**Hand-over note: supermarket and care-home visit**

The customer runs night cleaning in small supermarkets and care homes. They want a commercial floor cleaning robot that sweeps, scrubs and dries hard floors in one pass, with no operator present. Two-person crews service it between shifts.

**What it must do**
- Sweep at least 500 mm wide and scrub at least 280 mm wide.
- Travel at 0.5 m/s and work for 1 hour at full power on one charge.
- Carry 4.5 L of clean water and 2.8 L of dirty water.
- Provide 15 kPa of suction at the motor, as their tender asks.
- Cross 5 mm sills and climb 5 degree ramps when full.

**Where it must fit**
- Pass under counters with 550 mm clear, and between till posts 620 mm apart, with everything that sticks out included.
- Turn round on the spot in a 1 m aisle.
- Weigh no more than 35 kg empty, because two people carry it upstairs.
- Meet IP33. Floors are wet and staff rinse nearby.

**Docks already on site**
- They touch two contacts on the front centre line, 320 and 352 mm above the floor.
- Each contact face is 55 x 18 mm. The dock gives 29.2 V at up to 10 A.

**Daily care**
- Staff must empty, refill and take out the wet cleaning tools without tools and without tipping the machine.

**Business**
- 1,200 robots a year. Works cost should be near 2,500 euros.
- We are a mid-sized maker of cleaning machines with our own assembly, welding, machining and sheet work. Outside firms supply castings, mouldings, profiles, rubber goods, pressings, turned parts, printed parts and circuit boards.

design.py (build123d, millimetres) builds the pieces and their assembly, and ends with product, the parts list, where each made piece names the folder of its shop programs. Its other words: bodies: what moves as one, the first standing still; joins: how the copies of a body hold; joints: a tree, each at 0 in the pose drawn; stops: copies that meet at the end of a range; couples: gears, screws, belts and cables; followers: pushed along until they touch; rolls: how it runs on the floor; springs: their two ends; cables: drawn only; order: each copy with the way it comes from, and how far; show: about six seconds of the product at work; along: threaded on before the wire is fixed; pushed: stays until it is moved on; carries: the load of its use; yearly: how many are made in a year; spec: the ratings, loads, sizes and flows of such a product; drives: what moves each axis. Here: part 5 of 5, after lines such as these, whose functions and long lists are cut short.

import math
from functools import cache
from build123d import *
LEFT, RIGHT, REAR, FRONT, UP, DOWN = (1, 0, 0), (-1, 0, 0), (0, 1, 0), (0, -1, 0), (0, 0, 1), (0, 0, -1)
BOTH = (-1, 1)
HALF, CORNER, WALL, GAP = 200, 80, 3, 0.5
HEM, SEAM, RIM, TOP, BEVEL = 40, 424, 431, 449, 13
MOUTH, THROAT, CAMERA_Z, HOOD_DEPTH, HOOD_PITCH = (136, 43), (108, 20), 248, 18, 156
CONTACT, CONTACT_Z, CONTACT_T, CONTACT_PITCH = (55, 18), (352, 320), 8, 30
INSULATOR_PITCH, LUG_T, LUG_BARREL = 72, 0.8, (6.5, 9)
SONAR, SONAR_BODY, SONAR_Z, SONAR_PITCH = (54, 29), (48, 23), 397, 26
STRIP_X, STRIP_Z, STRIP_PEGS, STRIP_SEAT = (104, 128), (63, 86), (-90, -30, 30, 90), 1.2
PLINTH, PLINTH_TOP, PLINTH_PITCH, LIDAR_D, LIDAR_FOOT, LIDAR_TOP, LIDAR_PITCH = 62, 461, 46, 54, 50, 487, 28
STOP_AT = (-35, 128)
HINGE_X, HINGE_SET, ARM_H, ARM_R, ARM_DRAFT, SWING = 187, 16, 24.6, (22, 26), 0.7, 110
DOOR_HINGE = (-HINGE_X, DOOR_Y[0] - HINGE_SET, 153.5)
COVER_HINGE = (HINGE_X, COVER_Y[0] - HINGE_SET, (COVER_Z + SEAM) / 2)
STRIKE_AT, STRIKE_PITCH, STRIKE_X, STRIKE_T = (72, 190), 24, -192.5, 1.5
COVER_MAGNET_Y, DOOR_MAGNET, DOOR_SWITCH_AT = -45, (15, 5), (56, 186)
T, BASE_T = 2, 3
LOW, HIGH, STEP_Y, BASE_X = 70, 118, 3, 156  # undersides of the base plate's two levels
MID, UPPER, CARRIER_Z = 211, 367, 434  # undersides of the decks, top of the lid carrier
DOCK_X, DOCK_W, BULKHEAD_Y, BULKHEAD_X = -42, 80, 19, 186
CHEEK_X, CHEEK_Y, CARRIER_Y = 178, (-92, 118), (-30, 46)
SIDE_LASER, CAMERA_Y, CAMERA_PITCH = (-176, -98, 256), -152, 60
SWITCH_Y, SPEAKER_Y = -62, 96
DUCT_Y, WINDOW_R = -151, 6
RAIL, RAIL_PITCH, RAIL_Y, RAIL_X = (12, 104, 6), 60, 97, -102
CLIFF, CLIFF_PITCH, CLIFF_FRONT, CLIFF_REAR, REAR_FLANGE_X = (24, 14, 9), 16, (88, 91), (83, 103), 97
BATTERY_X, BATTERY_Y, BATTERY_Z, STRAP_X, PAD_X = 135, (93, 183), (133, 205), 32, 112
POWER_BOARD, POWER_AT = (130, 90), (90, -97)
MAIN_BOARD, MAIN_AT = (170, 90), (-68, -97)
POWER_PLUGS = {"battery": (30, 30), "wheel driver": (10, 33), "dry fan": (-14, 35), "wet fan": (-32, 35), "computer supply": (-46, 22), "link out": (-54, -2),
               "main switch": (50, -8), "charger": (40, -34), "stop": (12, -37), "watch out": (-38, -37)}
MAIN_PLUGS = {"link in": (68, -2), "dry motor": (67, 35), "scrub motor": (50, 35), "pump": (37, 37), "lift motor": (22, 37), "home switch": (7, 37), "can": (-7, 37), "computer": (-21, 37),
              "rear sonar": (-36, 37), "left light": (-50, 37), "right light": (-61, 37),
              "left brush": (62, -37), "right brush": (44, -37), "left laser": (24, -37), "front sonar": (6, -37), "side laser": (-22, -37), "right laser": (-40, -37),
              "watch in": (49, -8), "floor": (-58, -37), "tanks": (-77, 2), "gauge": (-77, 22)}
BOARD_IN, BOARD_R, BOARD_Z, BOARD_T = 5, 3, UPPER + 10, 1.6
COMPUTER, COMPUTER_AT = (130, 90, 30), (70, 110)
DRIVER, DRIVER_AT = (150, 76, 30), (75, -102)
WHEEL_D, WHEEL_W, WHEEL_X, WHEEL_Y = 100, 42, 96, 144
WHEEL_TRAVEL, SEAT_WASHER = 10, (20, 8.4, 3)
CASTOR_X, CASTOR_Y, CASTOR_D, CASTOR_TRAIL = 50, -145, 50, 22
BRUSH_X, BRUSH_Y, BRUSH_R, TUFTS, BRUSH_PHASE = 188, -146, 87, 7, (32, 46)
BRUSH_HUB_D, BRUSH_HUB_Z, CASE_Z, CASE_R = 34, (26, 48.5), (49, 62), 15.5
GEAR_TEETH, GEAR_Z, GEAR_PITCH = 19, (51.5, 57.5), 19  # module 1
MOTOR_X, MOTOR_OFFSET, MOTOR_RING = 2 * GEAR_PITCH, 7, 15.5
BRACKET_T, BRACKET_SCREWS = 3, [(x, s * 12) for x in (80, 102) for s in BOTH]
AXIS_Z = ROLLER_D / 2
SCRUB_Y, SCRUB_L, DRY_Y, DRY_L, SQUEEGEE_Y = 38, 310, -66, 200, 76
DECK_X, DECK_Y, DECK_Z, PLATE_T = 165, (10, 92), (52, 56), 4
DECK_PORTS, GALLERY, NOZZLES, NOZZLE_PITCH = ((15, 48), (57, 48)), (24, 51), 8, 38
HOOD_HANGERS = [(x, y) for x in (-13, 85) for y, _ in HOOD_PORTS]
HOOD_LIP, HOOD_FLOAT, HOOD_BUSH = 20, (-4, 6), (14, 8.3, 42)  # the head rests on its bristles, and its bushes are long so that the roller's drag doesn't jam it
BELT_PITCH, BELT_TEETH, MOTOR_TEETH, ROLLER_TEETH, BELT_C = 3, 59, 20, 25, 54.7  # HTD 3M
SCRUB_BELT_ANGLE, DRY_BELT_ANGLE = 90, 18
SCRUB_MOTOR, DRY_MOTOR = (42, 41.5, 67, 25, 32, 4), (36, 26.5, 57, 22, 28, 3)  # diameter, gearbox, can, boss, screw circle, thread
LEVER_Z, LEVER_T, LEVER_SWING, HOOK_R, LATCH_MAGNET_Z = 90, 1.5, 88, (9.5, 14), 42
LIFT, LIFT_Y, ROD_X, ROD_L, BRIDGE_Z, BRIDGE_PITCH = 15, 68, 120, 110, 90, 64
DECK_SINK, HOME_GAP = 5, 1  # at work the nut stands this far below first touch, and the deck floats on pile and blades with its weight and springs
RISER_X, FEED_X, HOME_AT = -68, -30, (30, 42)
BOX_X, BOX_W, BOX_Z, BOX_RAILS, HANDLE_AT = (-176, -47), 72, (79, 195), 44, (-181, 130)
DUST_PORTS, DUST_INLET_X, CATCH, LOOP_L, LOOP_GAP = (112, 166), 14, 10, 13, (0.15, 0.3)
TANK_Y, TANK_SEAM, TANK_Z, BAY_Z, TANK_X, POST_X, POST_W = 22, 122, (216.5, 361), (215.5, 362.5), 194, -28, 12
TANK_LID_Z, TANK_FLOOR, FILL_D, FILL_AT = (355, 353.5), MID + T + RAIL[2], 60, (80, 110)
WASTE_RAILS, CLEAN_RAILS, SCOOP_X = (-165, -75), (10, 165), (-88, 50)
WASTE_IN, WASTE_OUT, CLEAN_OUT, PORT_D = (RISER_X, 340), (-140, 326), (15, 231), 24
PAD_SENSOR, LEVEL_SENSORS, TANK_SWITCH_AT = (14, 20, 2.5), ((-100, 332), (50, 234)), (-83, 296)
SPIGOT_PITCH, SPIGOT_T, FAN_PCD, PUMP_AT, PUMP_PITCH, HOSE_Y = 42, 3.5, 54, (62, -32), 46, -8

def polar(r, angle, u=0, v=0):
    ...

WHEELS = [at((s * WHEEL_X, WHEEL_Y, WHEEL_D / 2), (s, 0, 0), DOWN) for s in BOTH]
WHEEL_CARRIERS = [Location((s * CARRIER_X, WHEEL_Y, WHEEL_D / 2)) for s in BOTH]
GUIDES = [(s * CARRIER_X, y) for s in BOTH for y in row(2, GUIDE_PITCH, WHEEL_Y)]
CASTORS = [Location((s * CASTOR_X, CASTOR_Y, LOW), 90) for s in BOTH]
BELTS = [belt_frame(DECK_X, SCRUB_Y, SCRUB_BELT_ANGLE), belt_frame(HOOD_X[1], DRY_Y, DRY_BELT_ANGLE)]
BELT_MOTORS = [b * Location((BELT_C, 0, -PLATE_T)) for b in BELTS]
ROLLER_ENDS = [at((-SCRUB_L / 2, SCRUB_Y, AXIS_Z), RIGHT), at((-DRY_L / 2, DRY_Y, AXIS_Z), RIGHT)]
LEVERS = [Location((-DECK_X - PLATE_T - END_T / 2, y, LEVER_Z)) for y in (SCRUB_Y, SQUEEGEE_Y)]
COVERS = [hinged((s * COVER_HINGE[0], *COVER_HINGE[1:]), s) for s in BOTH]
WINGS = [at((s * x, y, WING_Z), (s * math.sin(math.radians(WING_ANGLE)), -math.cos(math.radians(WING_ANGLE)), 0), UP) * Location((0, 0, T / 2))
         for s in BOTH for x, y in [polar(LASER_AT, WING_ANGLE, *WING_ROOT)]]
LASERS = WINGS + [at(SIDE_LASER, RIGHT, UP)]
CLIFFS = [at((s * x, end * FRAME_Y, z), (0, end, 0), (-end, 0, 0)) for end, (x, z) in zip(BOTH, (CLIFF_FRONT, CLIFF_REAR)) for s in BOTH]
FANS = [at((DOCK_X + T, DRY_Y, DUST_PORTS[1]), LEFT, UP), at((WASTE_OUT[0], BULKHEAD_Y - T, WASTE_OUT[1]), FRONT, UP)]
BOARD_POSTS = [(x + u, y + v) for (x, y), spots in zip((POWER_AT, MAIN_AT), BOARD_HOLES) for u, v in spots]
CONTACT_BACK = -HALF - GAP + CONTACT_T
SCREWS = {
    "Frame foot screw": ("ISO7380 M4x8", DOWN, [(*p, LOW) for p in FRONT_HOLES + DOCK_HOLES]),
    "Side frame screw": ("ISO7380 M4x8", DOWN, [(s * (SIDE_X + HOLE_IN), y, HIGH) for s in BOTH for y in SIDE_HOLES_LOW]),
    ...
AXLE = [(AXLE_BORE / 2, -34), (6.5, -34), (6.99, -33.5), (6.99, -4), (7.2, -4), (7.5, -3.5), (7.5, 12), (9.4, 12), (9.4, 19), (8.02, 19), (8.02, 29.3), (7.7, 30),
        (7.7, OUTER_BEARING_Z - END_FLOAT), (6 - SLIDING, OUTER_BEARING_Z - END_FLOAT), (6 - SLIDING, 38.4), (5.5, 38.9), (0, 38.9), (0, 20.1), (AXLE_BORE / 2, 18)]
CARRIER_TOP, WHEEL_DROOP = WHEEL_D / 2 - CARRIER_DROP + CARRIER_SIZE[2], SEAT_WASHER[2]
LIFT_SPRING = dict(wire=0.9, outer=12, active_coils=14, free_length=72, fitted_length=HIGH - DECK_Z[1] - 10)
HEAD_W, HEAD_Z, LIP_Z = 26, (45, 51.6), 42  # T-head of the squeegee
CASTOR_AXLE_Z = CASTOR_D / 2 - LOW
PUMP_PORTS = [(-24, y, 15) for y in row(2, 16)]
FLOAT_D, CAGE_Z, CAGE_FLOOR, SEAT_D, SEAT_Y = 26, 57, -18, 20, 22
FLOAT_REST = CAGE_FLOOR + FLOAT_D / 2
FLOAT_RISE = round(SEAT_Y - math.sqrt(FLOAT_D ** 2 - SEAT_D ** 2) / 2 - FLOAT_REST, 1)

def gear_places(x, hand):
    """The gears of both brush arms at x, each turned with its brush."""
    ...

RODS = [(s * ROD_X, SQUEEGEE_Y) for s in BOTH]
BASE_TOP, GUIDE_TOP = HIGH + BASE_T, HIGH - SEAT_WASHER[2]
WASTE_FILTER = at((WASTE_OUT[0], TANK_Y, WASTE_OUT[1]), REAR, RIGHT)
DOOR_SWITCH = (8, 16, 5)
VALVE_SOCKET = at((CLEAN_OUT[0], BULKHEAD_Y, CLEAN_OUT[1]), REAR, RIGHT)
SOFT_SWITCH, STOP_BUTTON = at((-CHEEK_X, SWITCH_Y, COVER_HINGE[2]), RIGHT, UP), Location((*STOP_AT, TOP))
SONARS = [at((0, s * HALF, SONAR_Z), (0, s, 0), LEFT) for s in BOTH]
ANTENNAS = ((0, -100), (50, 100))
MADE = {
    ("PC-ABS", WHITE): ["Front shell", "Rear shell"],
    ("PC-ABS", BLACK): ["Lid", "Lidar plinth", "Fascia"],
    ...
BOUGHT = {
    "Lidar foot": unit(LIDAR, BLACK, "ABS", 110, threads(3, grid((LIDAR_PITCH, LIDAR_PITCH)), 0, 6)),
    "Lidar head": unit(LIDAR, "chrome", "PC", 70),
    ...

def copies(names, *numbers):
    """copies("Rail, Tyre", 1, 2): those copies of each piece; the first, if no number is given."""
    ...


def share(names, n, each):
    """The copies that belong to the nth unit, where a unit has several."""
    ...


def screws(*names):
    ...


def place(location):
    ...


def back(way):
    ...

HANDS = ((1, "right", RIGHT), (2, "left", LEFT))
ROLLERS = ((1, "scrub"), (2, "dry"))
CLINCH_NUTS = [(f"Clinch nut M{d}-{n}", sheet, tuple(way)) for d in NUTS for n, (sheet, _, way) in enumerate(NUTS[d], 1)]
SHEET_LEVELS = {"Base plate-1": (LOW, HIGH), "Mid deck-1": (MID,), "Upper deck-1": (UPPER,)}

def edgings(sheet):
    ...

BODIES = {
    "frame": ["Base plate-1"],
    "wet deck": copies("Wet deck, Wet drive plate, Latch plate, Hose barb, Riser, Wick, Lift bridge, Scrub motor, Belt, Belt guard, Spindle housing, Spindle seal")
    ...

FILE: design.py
JOINS = [
    *[[a, b, "glue"] for a, b in (
        ("Side pane-1", "Front shell-1"), ("Door magnet-1", "Magnet panel-1"), ("Magnet-1", "Dust box lid-1"), ("Magnet-2", "Waste tank-1"), ("Magnet-3", "Clean tank-1"),
        ("End bearing outer-1", "Roller end-1"), ("End bearing outer-2", "Dry idler plate-1"), ("Riser-1", "Wet deck-1"), ("Hose spigot-4", "Bulkhead-1"),
        *[(copy, sheet) for sheet in SHEET_LEVELS for copy in edgings(sheet)],
        ("Bumper switch-1", "Front shell-1"), ("Door switch-1", "Magnet panel-1"), ("Wick-1", "Wet deck-1"), ("Dust riser-1", "Dry hood-1"), ("Dust wiper-1", "Hose spigot-1"),
        *[(sensor, "Bulkhead-1") for sensor in copies("Level sensor", 1, 2) + ["Tank switch-1"]], *[(plug, "Squeegee body-1") for plug in copies("Squeegee plug", 1, 2)],
        ("Speaker-1", "Upper deck-1"), ("Latch magnet-1", "Roller end-1"), ("Latch magnet-2", "Squeegee end-1"), ("Squeegee seal-1", "Squeegee body-1"),
        ("Handle pin-1", "Dust box-1"), ("Tank valve-1", "Clean tank-1"), ("Lid seal-1", "Waste tank lid-1"), ("Clean tank lid-1", "Clean tank-1"), ("Scrub pile-1", "Scrub tube-1"), ("Dry bristles-1", "Dry tube-1"),
        *zip(copies("Port seal", 1, 2, 3, 4), copies("Dust dock", 1, 1) + copies("Bulkhead", 1, 1)),
        *[(f"{end}-{n}", f"{name.title()} tube-1") for n, name in ROLLERS for end in ("Drive plug", "Idler hub")])],
    *[[a, b, "press"] for a, b in (
        ("Dust bag-1", "Dust box lid-1"), ("Lever pin-1", "Roller end-1"), ("Lever pin-2", "Squeegee end-1"), ("Tank cap-1", "Clean tank lid-1"),
        ("Exhaust hose-1", "Wet fan case-1"),
        *[(copy, sheet) for copy, sheet, _ in CLINCH_NUTS],
        *zip(copies("Dust hose, Water hose", 1, 1), copies("Hose spigot", 1, 2, 3, 4)),
        *[(standoff, "Upper deck-1") for standoff in share("Board standoff", 1, len(BOARD_POSTS))])],
    ["Waste tank lid-1", "Waste tank-1", "rests"],  # on the wall ribs; its seal and the suction keep it there
    *[[clamp, hose, "clamp"] for clamp, hose in zip(share("Hose clamp", 1, 5), copies("Dust hose, Water hose", 1, 1) + ["Exhaust hose-1"])],
    *[[a, b, "snap"] for a, b in (
        ("Fascia-1", "Front shell-1"), ("Bumper strip-1", "Front shell-1"), ("Ultrasonic sensor-1", "Front shell-1"), ("Ultrasonic sensor-2", "Rear shell-1"), ("Main switch-1", "Upper deck-1"),
        ("Dust box lid-1", "Dust box-1"), ("Dust filter-1", "Dust box lid-1"), ("Waste filter-1", "Waste tank-1"), ("Strainer-1", "Waste tank-1"))],
]
JOINTS = [
    {"name": "lift", "type": "slide", "on": "frame", "moves": "lift nut", "at": [0, LIFT_Y, BRIDGE_Z], "axis": UP, "range": [-DECK_SINK, LIFT]},
    {"name": "deck float", "type": "slide", "on": "frame", "moves": "wet deck", "at": [0, SQUEEGEE_Y, BASE_TOP], "axis": UP, "range": [-DECK_SINK, LIFT]},
    {"name": "head float", "type": "slide", "on": "frame", "moves": "dry head", "at": [*HOOD_HANGERS[0], LOW], "axis": UP, "range": HOOD_FLOAT, "holds_by": "load"},  # the floor carries it, and it follows a hollow down
    *[{"name": name, "type": "hinge", "on": "dry head", "moves": name, "at": place(centre), "axis": LEFT} for name, centre in (("dry roller", BELTS[1]), ("dry motor", BELT_MOTORS[1]))],
    {"name": "lift screw", "type": "hinge", "on": "frame", "moves": "lift screw", "at": [0, LIFT_Y, HIGH], "axis": DOWN},
    {"name": "scrub spindle", "type": "hinge", "on": "wet deck", "moves": "scrub spindle", "at": place(BELTS[0]), "axis": LEFT},
    {"name": "scrub motor", "type": "hinge", "on": "wet deck", "moves": "scrub motor", "at": place(BELT_MOTORS[0]), "axis": LEFT},
    {"name": "roller carrier", "type": "slide", "on": "wet deck", "moves": "roller carrier", "at": place(ROLLER_ENDS[0]), "axis": RIGHT, "range": [0, 360], "comes_out": True,
     "after": {"door": SWING, "roller lever": LEVER_SWING}},
    {"name": "scrub roller", "type": "hinge", "on": "roller carrier", "moves": "scrub roller", "at": place(ROLLER_ENDS[0]), "axis": LEFT},
    {"name": "squeegee", "type": "slide", "on": "wet deck", "moves": "squeegee", "at": [0, SQUEEGEE_Y, HEAD_Z[0]], "axis": RIGHT, "range": [0, 380], "comes_out": True,
     "after": {"door": SWING, "squeegee lever": LEVER_SWING}},
    # A magnet keeps each lever shut; open, a hand holds it
    *[{"name": name, "type": "hinge", "on": on, "moves": name, "at": place(pin), "axis": REAR, "range": [0, LEVER_SWING], "after": {"door": SWING}, "holds_by": "hand"}
      for name, on, pin in zip(("roller lever", "squeegee lever"), ("roller carrier", "squeegee"), LEVERS)],
    *[{"name": name, "type": "hinge", "on": "frame", "moves": name, "at": place(centre), "axis": axis} for name, centre, axis in (
        ("lidar", Location((0, 0, TOP)), UP), ("dry fan", FANS[0], LEFT), ("wet fan", FANS[1], FRONT), ("pump", Location((*PUMP_AT, MID)), UP))],
    {"name": "door", "type": "hinge", "on": "frame", "moves": "door", "at": DOOR_HINGE, "axis": UP, "range": [0, SWING]},
    {"name": "dust box", "type": "slide", "on": "frame", "moves": "dust box", "at": [RAIL_X, DRY_Y, BOX_Z[0]], "axis": RIGHT, "range": [0, 170], "comes_out": True, "after": {"door": SWING}},
    {"name": "box handle", "type": "hinge", "on": "dust box", "moves": "box handle", "at": [HANDLE_AT[0], DRY_Y, HANDLE_AT[1]], "axis": REAR, "range": [0, 180], "after": {"door": SWING}, "holds_by": "hand"},
    *[{"name": name, "type": "slide", "on": "frame", "moves": name, "at": [sum(rails) / 2, RAIL_Y, TANK_FLOOR], "axis": REAR, "range": [0, 200], "comes_out": True}
      for name, rails in (("waste tank", WASTE_RAILS), ("clean tank", CLEAN_RAILS))],
    {"name": "float", "type": "slide", "on": "waste tank", "moves": "float", "at": place(WASTE_FILTER * Location((0, FLOAT_REST, CAGE_Z))), "axis": UP, "range": [0, FLOAT_RISE], "holds_by": "load"},
]
COUPLES = [
    {"follows": "lift screw", "drive": "lift", "ratio": 180, "between": ["Lift screw-1", "Lift nut-1"], "unit": True},
    *[{"follows": f"{name} motor", "drive": joint, "between": copies("Motor pulley, Roller pulley", n), "belt": f"Belt-{n}"} for (n, name), joint in zip(ROLLERS, ("scrub spindle", "dry roller"))],
]
DRIVES = [  # the peaks of rollers, brushes and pump are those at their bridges' current limits
    {"joint": "lift", "by": copies("Lift motor, Lift screw"), "rated": 120, "peak": 180, "speed": 8},
    {"joint": "scrub spindle", "by": copies("Scrub motor, Scrub motor shaft"), "rated": 0.95, "peak": 1.3, "speed": 2016},
    {"joint": "dry roller", "by": copies("Dry motor, Dry motor shaft"), "rated": 0.24, "peak": 0.5, "speed": 5280},
    {"joint": "lidar", "by": copies("Lidar foot, Lidar head"), "rated": 0.004, "peak": 0.01, "speed": 3600},
    {"joint": "pump", "by": copies("Pump case, Pump rotor"), "rated": 0.08, "peak": 0.2, "speed": 360},
    *[{"joint": name, "by": copies(pair), "rated": 0.018, "peak": 0.03, "speed": 300000} for name, pair in (("dry fan", "Fan case, Impeller"), ("wet fan", "Wet fan case, Wet impeller"))],
]
STOPS, SPRINGS = [], []
for n, hand, out in HANDS:
    suspension, wheel, fork, castor, brush, idler, pinion, cover = (f"{hand} {part}" for part in ("suspension", "wheel", "castor swivel", "castor wheel", "brush", "brush idler", "brush motor", "cover"))
    BODIES |= {
        suspension: copies("Wheel carrier, Wheel axle, Wheel stator, Cover bearing inner, Hub bearing inner, Wave spring", n) + share("Guide bush", n, 4) + share("Axle set screw", n, 2),
        wheel: copies("Tyre, Wheel hub, Hub cover, Wheel rotor, Encoder ring, Wheel seal, Cover bearing outer, Hub bearing outer", n) + screws(f"{hand.title()} hub screw"),
        fork: copies("Castor fork", n),
        castor: copies("Castor wheel", n),
        brush: copies("Brush shaft, Brush gear, Brush clip, Brush hub", n) + share("Tuft", n, TUFTS),
        idler: copies("Idler gear", n),
        pinion: copies("Brush motor shaft", n) + copies("Brush gear", n + 2),
        cover: copies("Switch cover, Cover magnet, Hinge arm", n) + screws(f"{hand.title()} cover screw"),
    }
    JOINS += [[*copies(pair, n), how] for how, pairs in {
        "glue": ("Tyre, Wheel hub", "Wheel rotor, Wheel hub", "Encoder ring, Hub cover", "Light bar, LED strip", "Cover magnet, Switch cover", "Flanged bush, Gear case"),
        "press": ("Wheel stator, Wheel axle", "Cover bearing inner, Wheel axle", "Hub bearing outer, Wheel hub", "Cover bearing outer, Hub cover",
                  "Wheel seal, Hub cover", "Brush bush, Gear case", "Brush gear, Brush shaft", "Spindle seal, Spindle housing"),
        "clamp": ("Guide rod, Rod support",),
        "rests": ("Stop tube, Rod support",),
        "snap": ("Brush hub, Brush shaft", "Brush clip, Brush shaft", "End clip, Idler hub")}.items() for pair in pairs]
    JOINS += [[f"{piece}-{n}", base, "glue"] for piece, base in (("Light bar", "Lid-1"), ("Antenna", "Lid-1"), ("Corner pane", "Fascia-1"), ("Battery pad", "Base plate-1"))]
    JOINS += [[f"Brush gear-{n + 2}", f"Brush motor shaft-{n}", "press"], [f"Dowel-{n}", "Latch plate-1", "press"]]
    JOINS += [[copy, f"{base}-{n}", how] for piece, each, base, how in (("Guide bush", 4, "Wheel carrier", "press"), ("Spindle bearing outer", 2, "Spindle housing", "press"),
                                                                      ("Tuft", TUFTS, "Brush hub", "overmould")) for copy in share(piece, n, each)]
    JOINTS += [
        {"name": suspension, "type": "slide", "on": "frame", "moves": suspension, "at": place(WHEEL_CARRIERS[n - 1]), "axis": UP, "range": [-WHEEL_DROOP, WHEEL_TRAVEL]},
        {"name": wheel, "type": "hinge", "on": suspension, "moves": wheel, "at": place(WHEELS[n - 1]), "axis": LEFT},
        {"name": fork, "type": "hinge", "on": "frame", "moves": fork, "at": place(CASTORS[n - 1]), "axis": UP},
        {"name": castor, "type": "hinge", "on": fork, "moves": castor, "at": place(CASTORS[n - 1] * Location((CASTOR_TRAIL, 0, CASTOR_AXLE_Z))), "axis": LEFT},
        *[{"name": name, "type": "hinge", "on": "frame", "moves": name, "at": place(gear_places(x, 1)[n - 1]), "axis": (UP, DOWN)[n - 1]} for name, x in ((brush, 0), (idler, GEAR_PITCH), (pinion, MOTOR_X))],
        {"name": cover, "type": "hinge", "on": "frame", "moves": cover, "at": place(COVERS[n - 1]), "axis": (UP, DOWN)[n - 1], "range": [0, SWING]},
    ]
    COUPLES += [{"follows": idler, "drive": brush, "ratio": -1, "between": copies("Idler gear, Brush gear", n)},
                {"follows": pinion, "drive": idler, "ratio": -1, "between": [f"Brush gear-{n + 2}", f"Idler gear-{n}"]}]
    DRIVES += [{"joint": wheel, "by": copies("Wheel stator, Wheel rotor", n), "rated": 2.4, "peak": 6, "speed": 573},
               {"joint": brush, "by": copies("Brush motor, Brush motor shaft", n), "rated": 0.3, "peak": 0.6, "speed": 600}]
    STOPS += [{"joint": suspension, "at": WHEEL_TRAVEL, "between": copies("Wheel carrier, Wheel buffer", n)},
              {"joint": suspension, "at": -WHEEL_DROOP, "between": [f"Wheel carrier-{n}", f"Guide screw-{2 * n}"]},
              {"joint": cover, "at": 0, "between": [f"Cover magnet-{n}", "Upper deck-1"]}]
    SPRINGS += [{"copy": copy, "from": ["frame", [*spot, GUIDE_TOP]], "to": [suspension, [*spot, CARRIER_TOP]]} for copy, spot in zip(share("Wheel spring", n, 2), GUIDES[2 * n - 2:])]
    SPRINGS += [{"copy": f"Lift spring-{n}", "from": ["frame", [*RODS[n - 1], HIGH]], "to": ["wet deck", [*RODS[n - 1], HIGH - LIFT_SPRING["fitted_length"]]]}]
STOPS += [{"joint": "head float", "at": end, "between": copies(f"{piece}, Hood bush")} for end, piece in zip(HOOD_FLOAT, ("Hood washer", "Dry hood"))]
STOPS += [{"joint": "lift", "at": -DECK_SINK, "between": copies("Lift shoe, Lift stop washer")}, {"joint": "deck float", "at": LIFT, "between": copies("Stop tube, Base plate")}]
STOPS += [{"joint": "door", "at": 0, "between": ["Door strike-1", "Magnet panel-1"]}, {"joint": "box handle", "at": 0, "between": ["Box handle-1", "Dust box-1"]},
          {"joint": "roller lever", "at": 0, "between": copies("Latch lever, Latch magnet")}, {"joint": "squeegee lever", "at": 0, "between": copies("Latch lever, Latch magnet", 2)},
          *[{"joint": joint, "at": 0, "between": [f"Magnet-{n}", sheet]} for n, joint, sheet in ((1, "dust box", "Dust dock-1"), (2, "waste tank", "Bulkhead-1"), (3, "clean tank", "Bulkhead-1"))]]


# ---------------------------------------------------------------- order of assembly
def put(what, way=None, travel=60, **how):
    return {"put": copies(what) if isinstance(what, str) and what[0] != "@" else [what] if isinstance(what, str) else what,
            **({"from": list(way), "travel": travel} if way else {}), **how}


def drive(name, only=slice(None)):
    size, way, _ = SCREWS[name]
    return put(screws(name)[only], way, float(size.split("x")[1]) + 5)


def nth(n, each):
    return slice((n - 1) * each, n * each)


def group(name, *steps):
    return {"group": name, "steps": list(steps)}


def fitted(sheet):
    """A sheet with its clinch nuts and edge trim. The nuts go in before the powder coat."""
    nuts = [(copy, way) for copy, owner, way in CLINCH_NUTS if owner == sheet]
    return [put([sheet]), *[put([copy for copy, its in nuts if its == way], way, 6) for way in dict.fromkeys(way for _, way in nuts)], *([put(edgings(sheet), UP, 10)] if edgings(sheet) else [])]


def wheel_steps(n, hand, out):
    inward, one = back(out), lambda names: copies(names, n)
    return [
        group(f"{hand} hub", put(one("Wheel hub")), put(one("Wheel rotor"), inward), put(one("Hub bearing inner, Hub bearing outer"), inward), put(one("Tyre"), out)),
        group(f"{hand} hub cover", put(one("Hub cover")), put(one("Cover bearing inner, Cover bearing outer"), out), put(one("Encoder ring"), out)),
        group(f"{hand} carrier", put(one("Wheel carrier")), put(share("Guide bush", n, 4)[::2], DOWN), put(share("Guide bush", n, 4)[1::2], UP)),
        group(f"{hand} wheel", put(one("Wheel axle")), put(one("Wheel stator"), out), put(one("Wave spring"), out), put(f"@{hand} hub", out, 90),
              put(f"@{hand} hub cover", inward), drive(f"{hand.title()} hub screw"), put(one("Wheel seal"), inward), put(f"@{hand} carrier", inward), drive("Axle set screw", nth(n, 2))),
    ]


def brush_steps(n, hand, out):
    one = lambda names: copies(names, n)
    return [
        group(f"{hand} brush motor", put(one("Brush motor, Brush motor shaft")), put(one("Brush bracket"), DOWN), drive("Brush motor screw", nth(n, 3)), put(copies("Brush gear", n + 2), DOWN)),
        group(f"{hand} brush shaft", put(one("Brush shaft")), put(one("Brush gear"), UP), put(one("Brush clip"), out, 12)),
        group(f"{hand} brush arm", put(one("Gear case")), put(one("Brush bush, Flanged bush"), DOWN), put(f"@{hand} brush shaft", UP), put(one("Idler gear"), UP),
              put(f"@{hand} brush motor", UP), drive("Gear case screw", nth(n, 4))),
        group(f"{hand} brush", put(share("Tuft", n, TUFTS)), put(one("Brush hub"), UP)),
        group(f"{hand} cover", put(one("Switch cover")), put(one("Hinge arm, Cover magnet"), back(out)), drive(f"{hand.title()} cover screw")),
    ]


def roller_steps(n, name):
    one, title = lambda names: copies(names, n), name.title()
    (outer_bearing, inner_bearing), spacers = zip(share("Spindle bearing inner", n, 2), share("Spindle bearing outer", n, 2)), share("Spindle spacer", n, 2)
    return [
        group(f"{name} spindle", put(one("Spindle housing")), put(list(inner_bearing), RIGHT), put(one("Spindle seal"), RIGHT), put(one("Dog shaft"), RIGHT, 70),
              put(spacers[1:], LEFT), put(list(outer_bearing), LEFT), put(spacers[:1], LEFT)),
        # The belt is hung on the loose roller pulley and slides on with it, over the motor's plain pulley; the motor is then drawn back and screwed tight
        group(f"{name} belt", put(one("Roller pulley")), put(one("Belt"), in_place="wound")),
        group(f"{name} drive", put(("Wet drive plate", "Dry drive plate")[n - 1]), put(f"@{name} spindle", RIGHT), drive("Spindle screw", nth(n, 3)),
              put(f"{title} motor, {title} motor shaft", RIGHT), put(one("Motor pulley"), LEFT), put(f"@{name} belt", LEFT),
              put(copies("Pulley screw", n, n + 2), (0, *polar(1, (SCRUB_BELT_ANGLE, DRY_BELT_ANGLE)[n - 1])), 9), drive(f"{title} motor screw")),
        group(f"{name} roller", put(f"{title} tube"), put(one("Drive plug"), LEFT), put(one("Idler hub"), RIGHT), put(("Scrub pile", "Dry bristles")[n - 1], LEFT, 330)),
        group(f"{name} roller end", put(("Roller end", "Dry idler plate")[n - 1]), put(one("End bearing inner, End bearing outer"), RIGHT)),
    ]


def guard_steps(n):
    return put(copies("Belt guard", n), LEFT), drive("Belt guard screw", nth(n, 2))


def both(names):
    return copies(names, 1, 2)


ORDER = [
    *[step for args in HANDS for step in wheel_steps(*args) + brush_steps(*args)], *[step for args in ROLLERS for step in roller_steps(*args)],
    group("dry head", put("Dry hood"), put("Dust riser", UP), put("Dry strip", REAR), drive("Dry strip screw"), put("@dry drive", LEFT, 120), drive("Dry drive plate screw"),
          *guard_steps(2), put("@dry roller", RIGHT, 250), put("@dry roller end", RIGHT), drive("Dry idler plate screw"), put(["End clip-2"], DOWN, 14), put(share("Hood spacer", 1, 4), UP)),
    group("wet deck", put("Wet deck"), put("Wick", DOWN), put(["Gallery plug-1"], RIGHT), put(["Gallery plug-2"], LEFT), put("Hose barb, Riser", UP), put(both("Rod support"), UP), put(share("Support washer", 1, 4), UP), drive("Rod support screw"),
          put(both("Guide rod"), UP), put("@scrub drive", LEFT, 140), drive("Wet drive plate screw"), *guard_steps(1),
          put("Latch plate", RIGHT), drive("Latch plate screw"), put(both("Dowel"), RIGHT), put(both("Stop tube"), UP, 110)),
    group("roller cartridge", put("@scrub roller"), put("@scrub roller end", RIGHT), put("Latch magnet", RIGHT), put("End clip", DOWN, 14)),
    group("squeegee", put("Squeegee body"), put("Squeegee plug", RIGHT, 10), put(["Squeegee plug-2"], LEFT, 14),
          put("Front blade", FRONT), drive("Front blade screw"), put("Rear blade", REAR), drive("Rear blade screw"), put("Squeegee seal", UP),
          put("Squeegee end", RIGHT), drive("Squeegee end screw"), put(["Squeegee knob-1", "Latch magnet-2"], RIGHT)),
    *[group(f"{hand} side frame", *fitted(f"Side frame-{n}")) for n, hand, _ in HANDS], group("lid carrier", *fitted("Lid carrier-1")),
    group("dust dock", *fitted("Dust dock-1"), put(["Hose spigot-2"], LEFT), drive("Dock spigot screw"), put(both("Port seal"), RIGHT)),
    group("front frame", *fitted("Front frame-1"), put(both("Line laser"), FRONT), drive("Right laser screw"), drive("Left laser screw"),
          put(both("Cliff sensor"), FRONT), drive("Front cliff screw")),
    group("bulkhead", *fitted("Bulkhead-1"), put(["Hose spigot-4"], FRONT), drive("Tank spigot screw"), put("Wet fan case, Wet impeller", FRONT), drive("Wet fan screw"),
          put(copies("Port seal", 3, 4) + both("Level sensor") + copies("Tank switch, Valve socket"), REAR), put("Socket nut", FRONT, 30)),
    group("magnet panel", put("Magnet panel"), put("Door magnet, Door switch", LEFT)),
    group("mid deck", *fitted("Mid deck-1"), put(copies("Rail", 3, 4, 5, 6), UP), drive("Tank rail screw"), put("Depth camera", FRONT), drive("Camera screw"), put(["Line laser-3"], RIGHT), drive("Side laser screw"),
          put("@magnet panel", RIGHT), drive("Magnet panel screw"), put("Door post", DOWN), put("Post nut", UP, 15), put("Pump case, Pump rotor, Wheel driver", UP), drive("Pump screw"), drive("Driver screw"),
          put("@bulkhead", UP, 160), drive("Bulkhead screw")),
    group("upper deck", *fitted("Upper deck-1"), put(share("Board standoff", 1, len(BOARD_POSTS)), DOWN), put("Soft switch", RIGHT), put(["Panel nut-2", "Speaker-1", "Main switch-1"], LEFT, 30),
          put(both("Cover post") + copies("Power board, Controller board, Computer"), UP), put(copies("Post nut", 2, 3), DOWN, 15), drive("Board screw"), drive("Computer screw")),
    group("lid", put("Lid"), put(both("Light bar") + copies("Lidar plinth, Stop button"), UP), put(both("LED strip, Antenna") + ["Panel nut-1"], DOWN), drive("Plinth screw"),
          put("@lid carrier", DOWN), drive("Lid screw"), put("Lidar foot, Lidar head", UP), drive("Lidar screw")),
    group("door", put("Service door"), put("Door arm, Door strike", LEFT), drive("Door arm screw"), drive("Strike screw")),
    group("contacts", put("Contact insulator"), put(both("Charging contact"), FRONT), drive("Contact screw"), put(both("Lug"), REAR), put(both("Terminal washer"), REAR), drive("Terminal screw")),
    group("front shell", put("Front shell"), put("Bumper switch", FRONT), put("Bumper strip, Ultrasonic sensor", FRONT), put("Side pane", LEFT), put("@contacts", REAR), drive("Insulator screw")),
    group("rear shell", put("Rear shell"), put(["Ultrasonic sensor-2"], REAR)),
    group("fascia", put("Fascia"), put("Bezel", FRONT), put(both("Corner pane") + ["Camera hood-1"], REAR), drive("Camera hood screw")),
    group("dust box lid", put("Dust box lid"), put("Dust bag, Dust filter", RIGHT), put("Magnet", LEFT)),
    group("dust box", put("Dust box"), put("Box handle", RIGHT), put("Handle pin", FRONT), put("@dust box lid", LEFT, 140)),
    group("waste filter", put("Waste filter, Float"), put("Port ring", FRONT)), group("strainer", put("Strainer"), put(["Port ring-2"], FRONT)),
    group("waste tank lid", put("Waste tank lid"), put("Lid seal", in_place="wound")),
    group("waste tank", put("Waste tank"), *[put(f"@{name}", path=[[0, 14, 0], [0, 0, 70]]) for name in ("waste filter", "strainer")], put("@waste tank lid", UP), put(["Magnet-2"], FRONT)),
    group("clean tank", put("Clean tank"), put(["Tank valve-1", "Magnet-3"], FRONT), put("Clean tank lid", UP), put("Tank cap", UP)),
    *fitted("Base plate-1"),
    put(copies("Cliff sensor", 3, 4), REAR), drive("Rear cliff screw"), put(share("Hood bush", 1, 4), UP), put(share("Hood bush nut", 1, 4), DOWN, 20), put("Hose spigot", DOWN), drive("Base spigot screw"), put("Dust wiper", DOWN),
    put("@dust dock", UP), put("@front frame", UP), drive("Frame foot screw"), put("Door bracket", UP), drive("Door bracket screw"),
    put("@right side frame", UP), put("@left side frame", UP),
    put(both("Rail, Ball bush, Battery pad") + copies("Grommet, Riser wiper, Lift motor, Lift screw, Lift nut, Home switch"), UP, 80),
    drive("Box rail screw"), drive("Side frame screw"), drive("Ball bush screw"), drive("Lift motor screw"),
    put(["Hose spigot-3", "Home switch nut-2"], UP), drive("Riser spigot screw"), put(both("Wheel buffer") + ["Home switch nut-1"], DOWN),
    put(both("Castor head, Castor fork, Castor wheel"), DOWN), put(both("Castor nut, Buffer nut"), UP),
    put(share("Seat washer", 1, 4), DOWN), put(share("Wheel spring", 1, 4), DOWN), put("@right wheel", DOWN), put("@left wheel", DOWN), put(share("Guide screw", 1, 4), DOWN, 130), put(share("Guide nut", 1, 4), UP),
    put("@dry head", DOWN), put(share("Hood washer", 1, 4), UP), drive("Hood hanger screw"), put("Fan case, Impeller", LEFT), drive("Dry fan screw"),
    put("Lift shoe", DOWN), drive("Lift nut screw"), put("Lift stop washer", DOWN), drive("Lift stop screw"), put("Lift bridge", REAR, 40), put(both("Lift spring"), DOWN), put("@wet deck", DOWN, 130), drive("Lift bridge screw"),
    put("Dust hose", in_place="threaded"), put(both("Hose clamp"), in_place="opened"),
    put(both("Battery strap"), UP, 120), drive("Strap foot screw"),
    put("@mid deck", path=[[0, 22, 0], [0, 0, 220]]), drive("Mid deck screw"), drive("Mid deck front screw"), put("Water hose, Exhaust hose", in_place="threaded"),
    put(copies("Hose clamp", 3, 4, 5), in_place="opened"),
    put("@upper deck", UP), drive("Upper deck screw"), put("@right cover", UP), put("@left cover", UP), put(both("Hinge pin"), UP),
    put("Battery", REAR, 120), put("Battery clamp", REAR), drive("Battery clamp screw"), put("@lid", UP, 80),
    put("Grip pocket", RIGHT), drive("Right grip screw"), put(["Grip pocket-2"], LEFT), drive("Left grip screw"),
    put("@dust box", RIGHT, 170), put("@roller cartridge", RIGHT, 360), put("@squeegee", RIGHT, 380),
    *[put([f"Latch lever-{n}"], RIGHT, turn={"at": place(LEVERS[n - 1]), "axis": REAR, "angle": LEVER_SWING}) for n in (1, 2)],
    put("Lever pin", FRONT, 22), put(["Lever pin-2"], REAR, 22),
    put("@door", RIGHT), put("Door pin", DOWN, 40),
    put(share("Brush spacer", 1, 2 * len(BRACKET_SCREWS)), DOWN), put("@right brush arm", DOWN, 130), put("@left brush arm", DOWN, 130), drive("Brush arm screw"),
    put("@front shell", FRONT, 230), drive("Front shell screw"), put("@rear shell", REAR, 260), drive("Rear shell screw"), put("@fascia", FRONT),
    put("@right brush", DOWN), put("@left brush", DOWN), put("@waste tank", REAR, 200), put("@clean tank", REAR, 200),
]


# ---------------------------------------------------------------- harness
PLUG_Z, LEADS = BOARD_Z + BOARD_T + 7, ("black rubber", "#b02018 rubber")
PLUGS = {name: (x + u, y + v) for (x, y), plugs in ((POWER_AT, POWER_PLUGS), (MAIN_AT, MAIN_PLUGS)) for name, (u, v) in plugs.items()}

COMPUTER_FRONT, COMPUTER_SIDE, COMPUTER_PORT_Z = COMPUTER_AT[1] - COMPUTER[1] / 2, COMPUTER_AT[0] - COMPUTER[0] / 2 + 11, UPPER + 16
DRIVER_REAR = DRIVER_AT[1] + DRIVER[1] / 2
LOOP_END = BASE_TOP + DECK_SINK + 6  # the loops stay above the base plate with the deck right down


def cable(d, *corners, moving=None, finish="black rubber"):
    """Straight runs joined by bends of 3.3 diameters; with moving, the last point rides on that body."""
    line = [Vector(p) for p in corners]
    ways = [(b - a).normalized() for a, b in zip(line, line[1:])]
    through = [(line[0], ways[0])]
    for corner, u, w in zip(line[1:], ways, ways[1:]):
        run = 3.3 * d * math.tan(math.radians(u.get_angle(w)) / 2)
        through += [(corner - u * run, u), (corner + w * run, w)]
    through.append((line[-1], ways[-1]))
    bodies = ["frame"] * len(through)
    if moving:
        del through[-3:-1], bodies[-2:]
        bodies[-1] = moving
    return {"d": d, "finish": finish, "through": [[body, [round(v, 1) for v in p], [round(v, 3) for v in way]] for body, (p, way) in zip(bodies, through)]}


def deck_loop(run, spot, end):
    """From the end of a run on the frame, a free loop to a straight drop that rides on the wet deck."""
    return {**run, "through": run["through"] + [["wet deck", [*spot, z], DOWN] for z in (LOOP_END, end)]}


def rise(plug, z):
    return (*PLUGS[plug], PLUG_Z), (*PLUGS[plug], z)


def drop(plug, z, spot, to):
    """Up from a plug to z, across to a window and down through it."""
    return *rise(plug, z), (*spot, z), (*spot, to)


def to_computer(x):
    return (x, COMPUTER_FRONT - 30, COMPUTER_PORT_Z), (x, COMPUTER_FRONT, COMPUTER_PORT_Z)


def to_computer_side(y):
    return (COMPUTER_SIDE - 40, y, COMPUTER_PORT_Z), (COMPUTER_SIDE, y, COMPUTER_PORT_Z)


def behind(location, *depths):
    return [(location * Location((0, 0, -depth))).position for depth in depths]


def wheel_cable(s, x, hand):
    """From the driver, down the trunk and through the base to the hollow axle."""
    end = (s * (WHEEL_X + AXLE[0][1]), WHEEL_Y, WHEEL_D / 2)
    return cable(5, (x + 52, DRIVER_REAR, 226), (x + 52, -18, 226), (x + 52, -18, 165), (x, 70, 140), (x, 122, 100), (s * 14, WHEEL_Y, 85), (s * 14, *end[1:]), end, moving=f"{hand} suspension")


def brush_cable(s, plug, z):
    x = s * (BRUSH_X - MOTOR_X - MOTOR_OFFSET)
    return cable(3, *drop(plug, z, (s * 104, DUCT_Y), 175), (x, BRUSH_Y + 6, 160), (x, BRUSH_Y + 3, CASE_Z[1] + BRACKET_T + 56))


def laser_cable(s, plug, z):
    back, port = behind(WINGS[s > 0], 22, 0)
    return cable(3, *drop(plug, z, (s * 120, DUCT_Y), 195), (back.X, back.Y, 176), back, port)


def cliff_port(n):
    """On the sensor's inner end."""
    x, y, z = (CLIFFS[n] * Location((0, 0, CLIFF[2] / 2))).position
    return Vector(x - math.copysign(CLIFF[0] / 2, x), y, z)


def loom(plug, pin, z):
    """One of the thin cables that share a plug."""
    shift = (2.6 * pin, 0, 0) if plug == "floor" else (0, 2.6 * pin, 0)
    return [Vector(p) + shift for p in rise(plug, z)]


def front_cliff_cable(s):
    port, x, z = cliff_port(s > 0), -90 + 3 * s, 404 + 3 * s
    return cable(2.5, *loom("floor", s, z), (x, DUCT_Y, z), (x, DUCT_Y, 150 + 10 * s), (s * 42, -165, 150 + 10 * s), (s * 42, port.Y, 150), (s * 42, port.Y, port.Z), port)


def rear_cliff_cable(s):
    port, y, z, x = cliff_port(2 + (s > 0)), -43 + 1.5 * s, 429 + 1.5 * s, 47 + 1.5 * s
    return cable(2.5, *loom("floor", 2.5 + s / 2, z), (14, y, z), (14, y, 200), (40, -8, 190), (x, 60, 170), (x, 76, 127), (x + 2, 104, 127), (x + 2, 104, 108 + 3 * s),
                 (s * 48, 130, 108), (s * 56, 165, 84), (s * 60, port.Y, 84), (s * 60, port.Y, port.Z), port)


def tank_cable(pin, spot, y):
    z, x = 418 + 3 * pin, -13 + 3 * pin
    return cable(2.5, *loom("tanks", pin, z), (x, -40, z), (x, -40, 275), (spot[0], y, 275), (spot[0], y, spot[1]), (spot[0], BULKHEAD_Y, spot[1]))


DRY_MOTOR_END = behind(BELT_MOTORS[1], sum(DRY_MOTOR[1:3]) + 3)[0]
PUMP_IN, PUMP_OUT = (Vector(*PUMP_AT, MID + T) + port for port in PUMP_PORTS[::-1])
HARNESS = [
    *[cable(4.5, *[Vector(p) + (3.6 * s, 0, 0) for p in (*drop("battery", 414, (150, -20), 185), (105, 20, 185), (105, BATTERY_Y[0], 185))], finish=finish) for s, finish in zip(BOTH, LEADS)],
    *[cable(4, *[Vector(p) + (0, 5 * k - 2.5, 0) for p in rise("charger", 404 + 5 * k)], (84 - 8 * k, DUCT_Y, 404 + 5 * k), (84 - 8 * k, DUCT_Y, z),
             (LUG_BARREL[0], DUCT_Y, z), (LUG_BARREL[0], CONTACT_BACK + LUG_BARREL[1], z), finish=finish)
      for k, z, finish in zip((0, 1), CONTACT_Z[::-1], LEADS)],
    cable(4, *rise("main switch", COVER_HINGE[2]), (PLUGS["main switch"][0], SWITCH_Y, COVER_HINGE[2]), (CHEEK_X - 17, SWITCH_Y, COVER_HINGE[2])),
    *[cable(1.8, *[Vector(p) + (1.25 * s, 0, 0) for p in rise("stop", 426)], *[Vector(p) + (4.5 * s, 0, 0) for p in ((-20, -20, 426), (-35, 80, 404), (*STOP_AT, 404), (*STOP_AT, TOP - 28))],
            finish=LEADS[1]) for s in BOTH],
    cable(6, *drop("wheel driver", 408, (130, -20), 234), (130, DRIVER_REAR, 234)),
    cable(5, *drop("dry fan", 405, (110, -44), DUST_PORTS[1]), (80, DRY_Y, DUST_PORTS[1]), behind(FANS[0], -70)[0]),
    cable(5, *drop("wet fan", 405, (22, -30), WASTE_OUT[1]), (22, -90, WASTE_OUT[1]), (WASTE_OUT[0], -90, WASTE_OUT[1]), behind(FANS[1], -70)[0]),
    cable(4, *rise("computer supply", 414), (100, 10, 414), *to_computer(100)),
    cable(5, *rise("link out", 405), *rise("link in", 405)[::-1]),
    cable(4, *rise("watch out", 402), *rise("watch in", 402)[::-1]),
    cable(3, *drop("gauge", 427, (-8, -17), 195), (80, 10, 195), (90, 60, 195), (90, BATTERY_Y[0], 195)),
    *[route(s) for route in (front_cliff_cable, rear_cliff_cable) for s in BOTH],
    cable(2, *loom("floor", 0, 404), (-90, DUCT_Y, 404), (-90, DUCT_Y, 135), (0, -165, 135), (0, -190, 135), (0, -190, sum(STRIP_Z) / 2), (0, STRIP_SEAT - HALF, sum(STRIP_Z) / 2)),
    tank_cable(0, LEVEL_SENSORS[0], 0), tank_cable(1, TANK_SWITCH_AT, 6), tank_cable(2, LEVEL_SENSORS[1], -4),
    cable(2.5, *loom("tanks", -1, 415), (-13, -34, 415), (-13, -34, 215), (-13, -12, 200), (-13, -12, 160), (-146, -10, 160), (-146, 40, 160), (STRIKE_X + 5, DOOR_SWITCH_AT[0], 160),
          (STRIKE_X + 5, DOOR_SWITCH_AT[0], DOOR_SWITCH_AT[1] - DOOR_SWITCH[1] / 2)),
    cable(4, *rise("can", 420), (-30, -40, 420), (80, -40, 423), (160, -42, 423), (160, -42, 270), (136, -38, 250), (136, -38, 222), (136, DRIVER_REAR, 222)),
    wheel_cable(-1, 52, "right"),
    wheel_cable(1, 63, "left"),
    brush_cable(-1, "right brush", 400),
    brush_cable(1, "left brush", 416),
    laser_cable(-1, "right laser", 398),
    laser_cable(1, "left laser", 421),
    cable(3, *drop("side laser", 404, (-74, DUCT_Y), SIDE_LASER[2]), *behind(LASERS[2], 40, 0)),
    cable(4, *drop("dry motor", 401, (-2, -24), 120), (-2, -18, 72), (-2, *tuple(DRY_MOTOR_END)[1:]), DRY_MOTOR_END, moving="dry head"),
    deck_loop(cable(5, *drop("scrub motor", 411, (6, -14), 170), (20, -1, 170)), (62, SCRUB_Y), round(AXIS_Z + BELT_C + 20.6, 1)),
    cable(4, *drop("lift motor", 406, (-12, -12), 145), (0, 20, 145), (0, LIFT_Y - 21.1, 145)),
    cable(3, *drop("home switch", 399, (-4, -10), 190), (*HOME_AT, 190), (*HOME_AT, DECK_Z[1] + LIFT + HOME_GAP + 60)),
    cable(3, *drop("pump", 415, (6, -28), 145), (*PUMP_AT, 145), (*PUMP_AT, MID + T - 40)),
    cable(3, *rise("front sonar", 410), (0, -155, 410), *behind(SONARS[0], 36, 19)),
    cable(3, *rise("rear sonar", 398), (-70, 140, SONAR_Z), *behind(SONARS[1], 50, 19)),
    *[cable(2.5, *rise(plug, z), (s * 165, -50, z), (s * 178, -50, 435), (s * 191.3, -50, 435)) for s, plug, z in ((-1, "right light", 424), (1, "left light", 433))],
    cable(4, *rise("computer", 402), (-40, 0, 402), *to_computer(28)),
    cable(4, (0, CAMERA_Y, CAMERA_Z), (0, -105, CAMERA_Z), (0, -105, 285), (22, -12, 285), (22, -12, 405), (56, 10, 405), *to_computer(56)),
    cable(4, (0, 0, CARRIER_Z), (0, 0, 412), (42, 14, 392), *to_computer(42)),
    cable(3, *behind(SOFT_SWITCH, 20, 30), (-140, -20, 390), *to_computer_side(85)),
    cable(2.5, (T + 7 - CHEEK_X, SPEAKER_Y, COVER_HINGE[2] - 3), (-140, SPEAKER_Y, COVER_HINGE[2] - 3), *to_computer_side(100)),
    *[cable(1.5, (*spot, TOP - WALL - 1), (*spot, z), (x, 50, z), (x, 50, UPPER + 22), (x, COMPUTER_FRONT, UPPER + 22)) for spot, x, z in zip(ANTENNAS, (72, 84), (429.5, 420))],
    cable(6, behind(VALVE_SOCKET, 21)[0], (CLEAN_OUT[0], PUMP_IN.Y, PUMP_IN.Z + 3), PUMP_IN, finish="clear"),
    deck_loop(cable(6, PUMP_OUT, (14, PUMP_OUT.Y, PUMP_OUT.Z), (14, PUMP_OUT.Y, 185), (14, -18, 185), finish="clear"), (FEED_X, GALLERY[0]), DECK_Z[1] + 14),
]


def cleaning(metres):
    """Every working axis after so many metres of floor."""
    turns = {"right brush": 1200, "left brush": 1200, "dry roller": 2400, "scrub spindle": 1800, "lidar": 1800, "dry fan": 3600, "wet fan": 3600, "pump": 720}
    return {"roll": 1000 * metres, **{joint: angle * metres for joint, angle in turns.items()}}


product = {
    "name": "Commercial floor cleaning robot",
    "yearly": 1200,
    "pieces": {**{name: {"folder": name.lower().replace(" ", "_"), "material": material, "finish": finish} for (material, finish), names in MADE.items() for name in names}, **BOUGHT},
    "bodies": BODIES,
    "joins": JOINS,
    "joints": JOINTS,
    "stops": STOPS,
    "couples": COUPLES,
    "followers": [{"joint": "scrub roller", "between": ["Drive plug-1", "Dog shaft-1"], "pushed": True}, {"joint": "deck float", "between": ["Lift bridge-1", "Lift nut-1"], "toward": -1}],
    "springs": SPRINGS,
    "drives": DRIVES,
    "rolls": {"along": FRONT, "wheels": [[f"{hand} {joint}", f"{piece}-{n}"] for n, hand, _ in HANDS for joint, piece in (("wheel", "Tyre"), ("castor wheel", "Castor wheel"))]},
    # Supply rails
    #   25.6 V battery, 30 A fuse. The dock charges it at 29.2 V, 10 A through the contacts, a 15 A fuse and two diodes; a resistor drains their leakage, so the contacts are dead when undocked.
    #   25.6 V switched, 2 A, behind the main switch: both converters, light bars, home, tank and door sensors and, through the stop button, the coil of the motor relay and its precharge.
    #   25.6 V motors, 21 A at most, behind that relay: wheel driver 5 A (fuse 15 A), two fans 4.7 A each (7.5 A each), controller 5.5 A (7.5 A).
    #   12 V, 3 A, on the power board: computer.   5 V, 3 A, on the controller: line lasers, ultrasonic and cliff sensors, and 3.3 V for the logic.
    # Stop circuit
    #   One contact of the button breaks the relay's coil; the other tells the controller, which drops its outputs and its enable of the coil. Releasing the button starts nothing:
    #   the soft switch is held for 2 s, the motor rail is precharged, and only then is the relay closed. A rail that stays live with the relay off shows a welded contact.
    # Drivers and inputs; each cable bears the name of its plug. Its cores lie in one sheath, and its mating plug is left off
    #   Wheel motors with Hall sensors and encoders: wheel driver, on CAN, one cable through each hollow axle. They brake electrically, and with the stop button pressed by their shorted windings.
    #   To park, and before it shuts down, the controller sets the wet deck down on its rubber blades.
    #   Scrub motor and dry motor: a DRV8874 bridge each, limited to 3.2 A, whose current and fault signals reveal a jam.
    #   Both brushes and the pump: a DRV8871 each, limited to 0.64 A. The left brush's bridge drives the other way round, so both brushes sweep inward.
    #   Lift motor: A4988; home switch on an input.
    #   Fans: their own drivers, with a speed signal from the controller. Line lasers and computer: a serial port each. Ultrasonic sensors: timer inputs.
    #   Cliff sensors and bumper switch: inputs, on the plug "floor". Waste tank full, waste tank in, clean water present and door shut: inputs, on the plug "tanks"; each stops pump, fans and rollers.
    #   Battery gauge: CAN. Dock and motor rail voltages, stop contact, relay and precharge: the cable "watch".
    #   Lidar, camera, soft switch, speaker and antennas: the computer. The last two runs are the water tubes, tank to pump and pump to gallery.
    "cables": HARNESS,
    "order": ORDER,
    "show": [
        {"light": True, "move": {"lift": LIFT}, "seconds": 0.8},
        {"move": {"lift": 0}, "seconds": 0.6},
        {"move": cleaning(0.6), "seconds": 3, "steady": True},
        {"move": {"door": SWING}, "seconds": 0.6},
        {"move": {"roller lever": LEVER_SWING, "squeegee lever": LEVER_SWING}, "seconds": 0.4},
        {"move": {"dust box": 110, "roller carrier": 120, "squeegee": 190, "waste tank": 90, "clean tank": 60}, "seconds": 1.2},
    ],
    "carries": [{"on": ["Clean tank-1"], "newtons": 45}, {"on": ["Waste tank-1"], "newtons": 28}],
    "spec": {"grams": 30000, "size": [None, None, LIDAR_TOP], "volts": 25.6, "watts": 495, "ip": 33, "run_hours": 0.7, "flows": [
        {"of": "air", "bar": 0.15, "in": [DUST_INLET_X, DRY_Y, DECK_Z[0] + 2], "out": [BOX_X[1] - 10, DRY_Y, DUST_PORTS[0]], "bore": 19},
        {"of": "water", "bar": 0.15, "in": [RISER_X, SQUEEGEE_Y, HEAD_Z[1] - 2], "out": [WASTE_IN[0], TANK_Y + 3, WASTE_IN[1]], "bore": 12},
        {"of": "air", "bar": 0.15, "in": [WASTE_OUT[0], TANK_Y + CAGE_Z, WASTE_OUT[1] + SEAT_Y + 1], "out": [WASTE_OUT[0], BULKHEAD_Y - T - 4, WASTE_OUT[1]], "bore": 6}]},
}
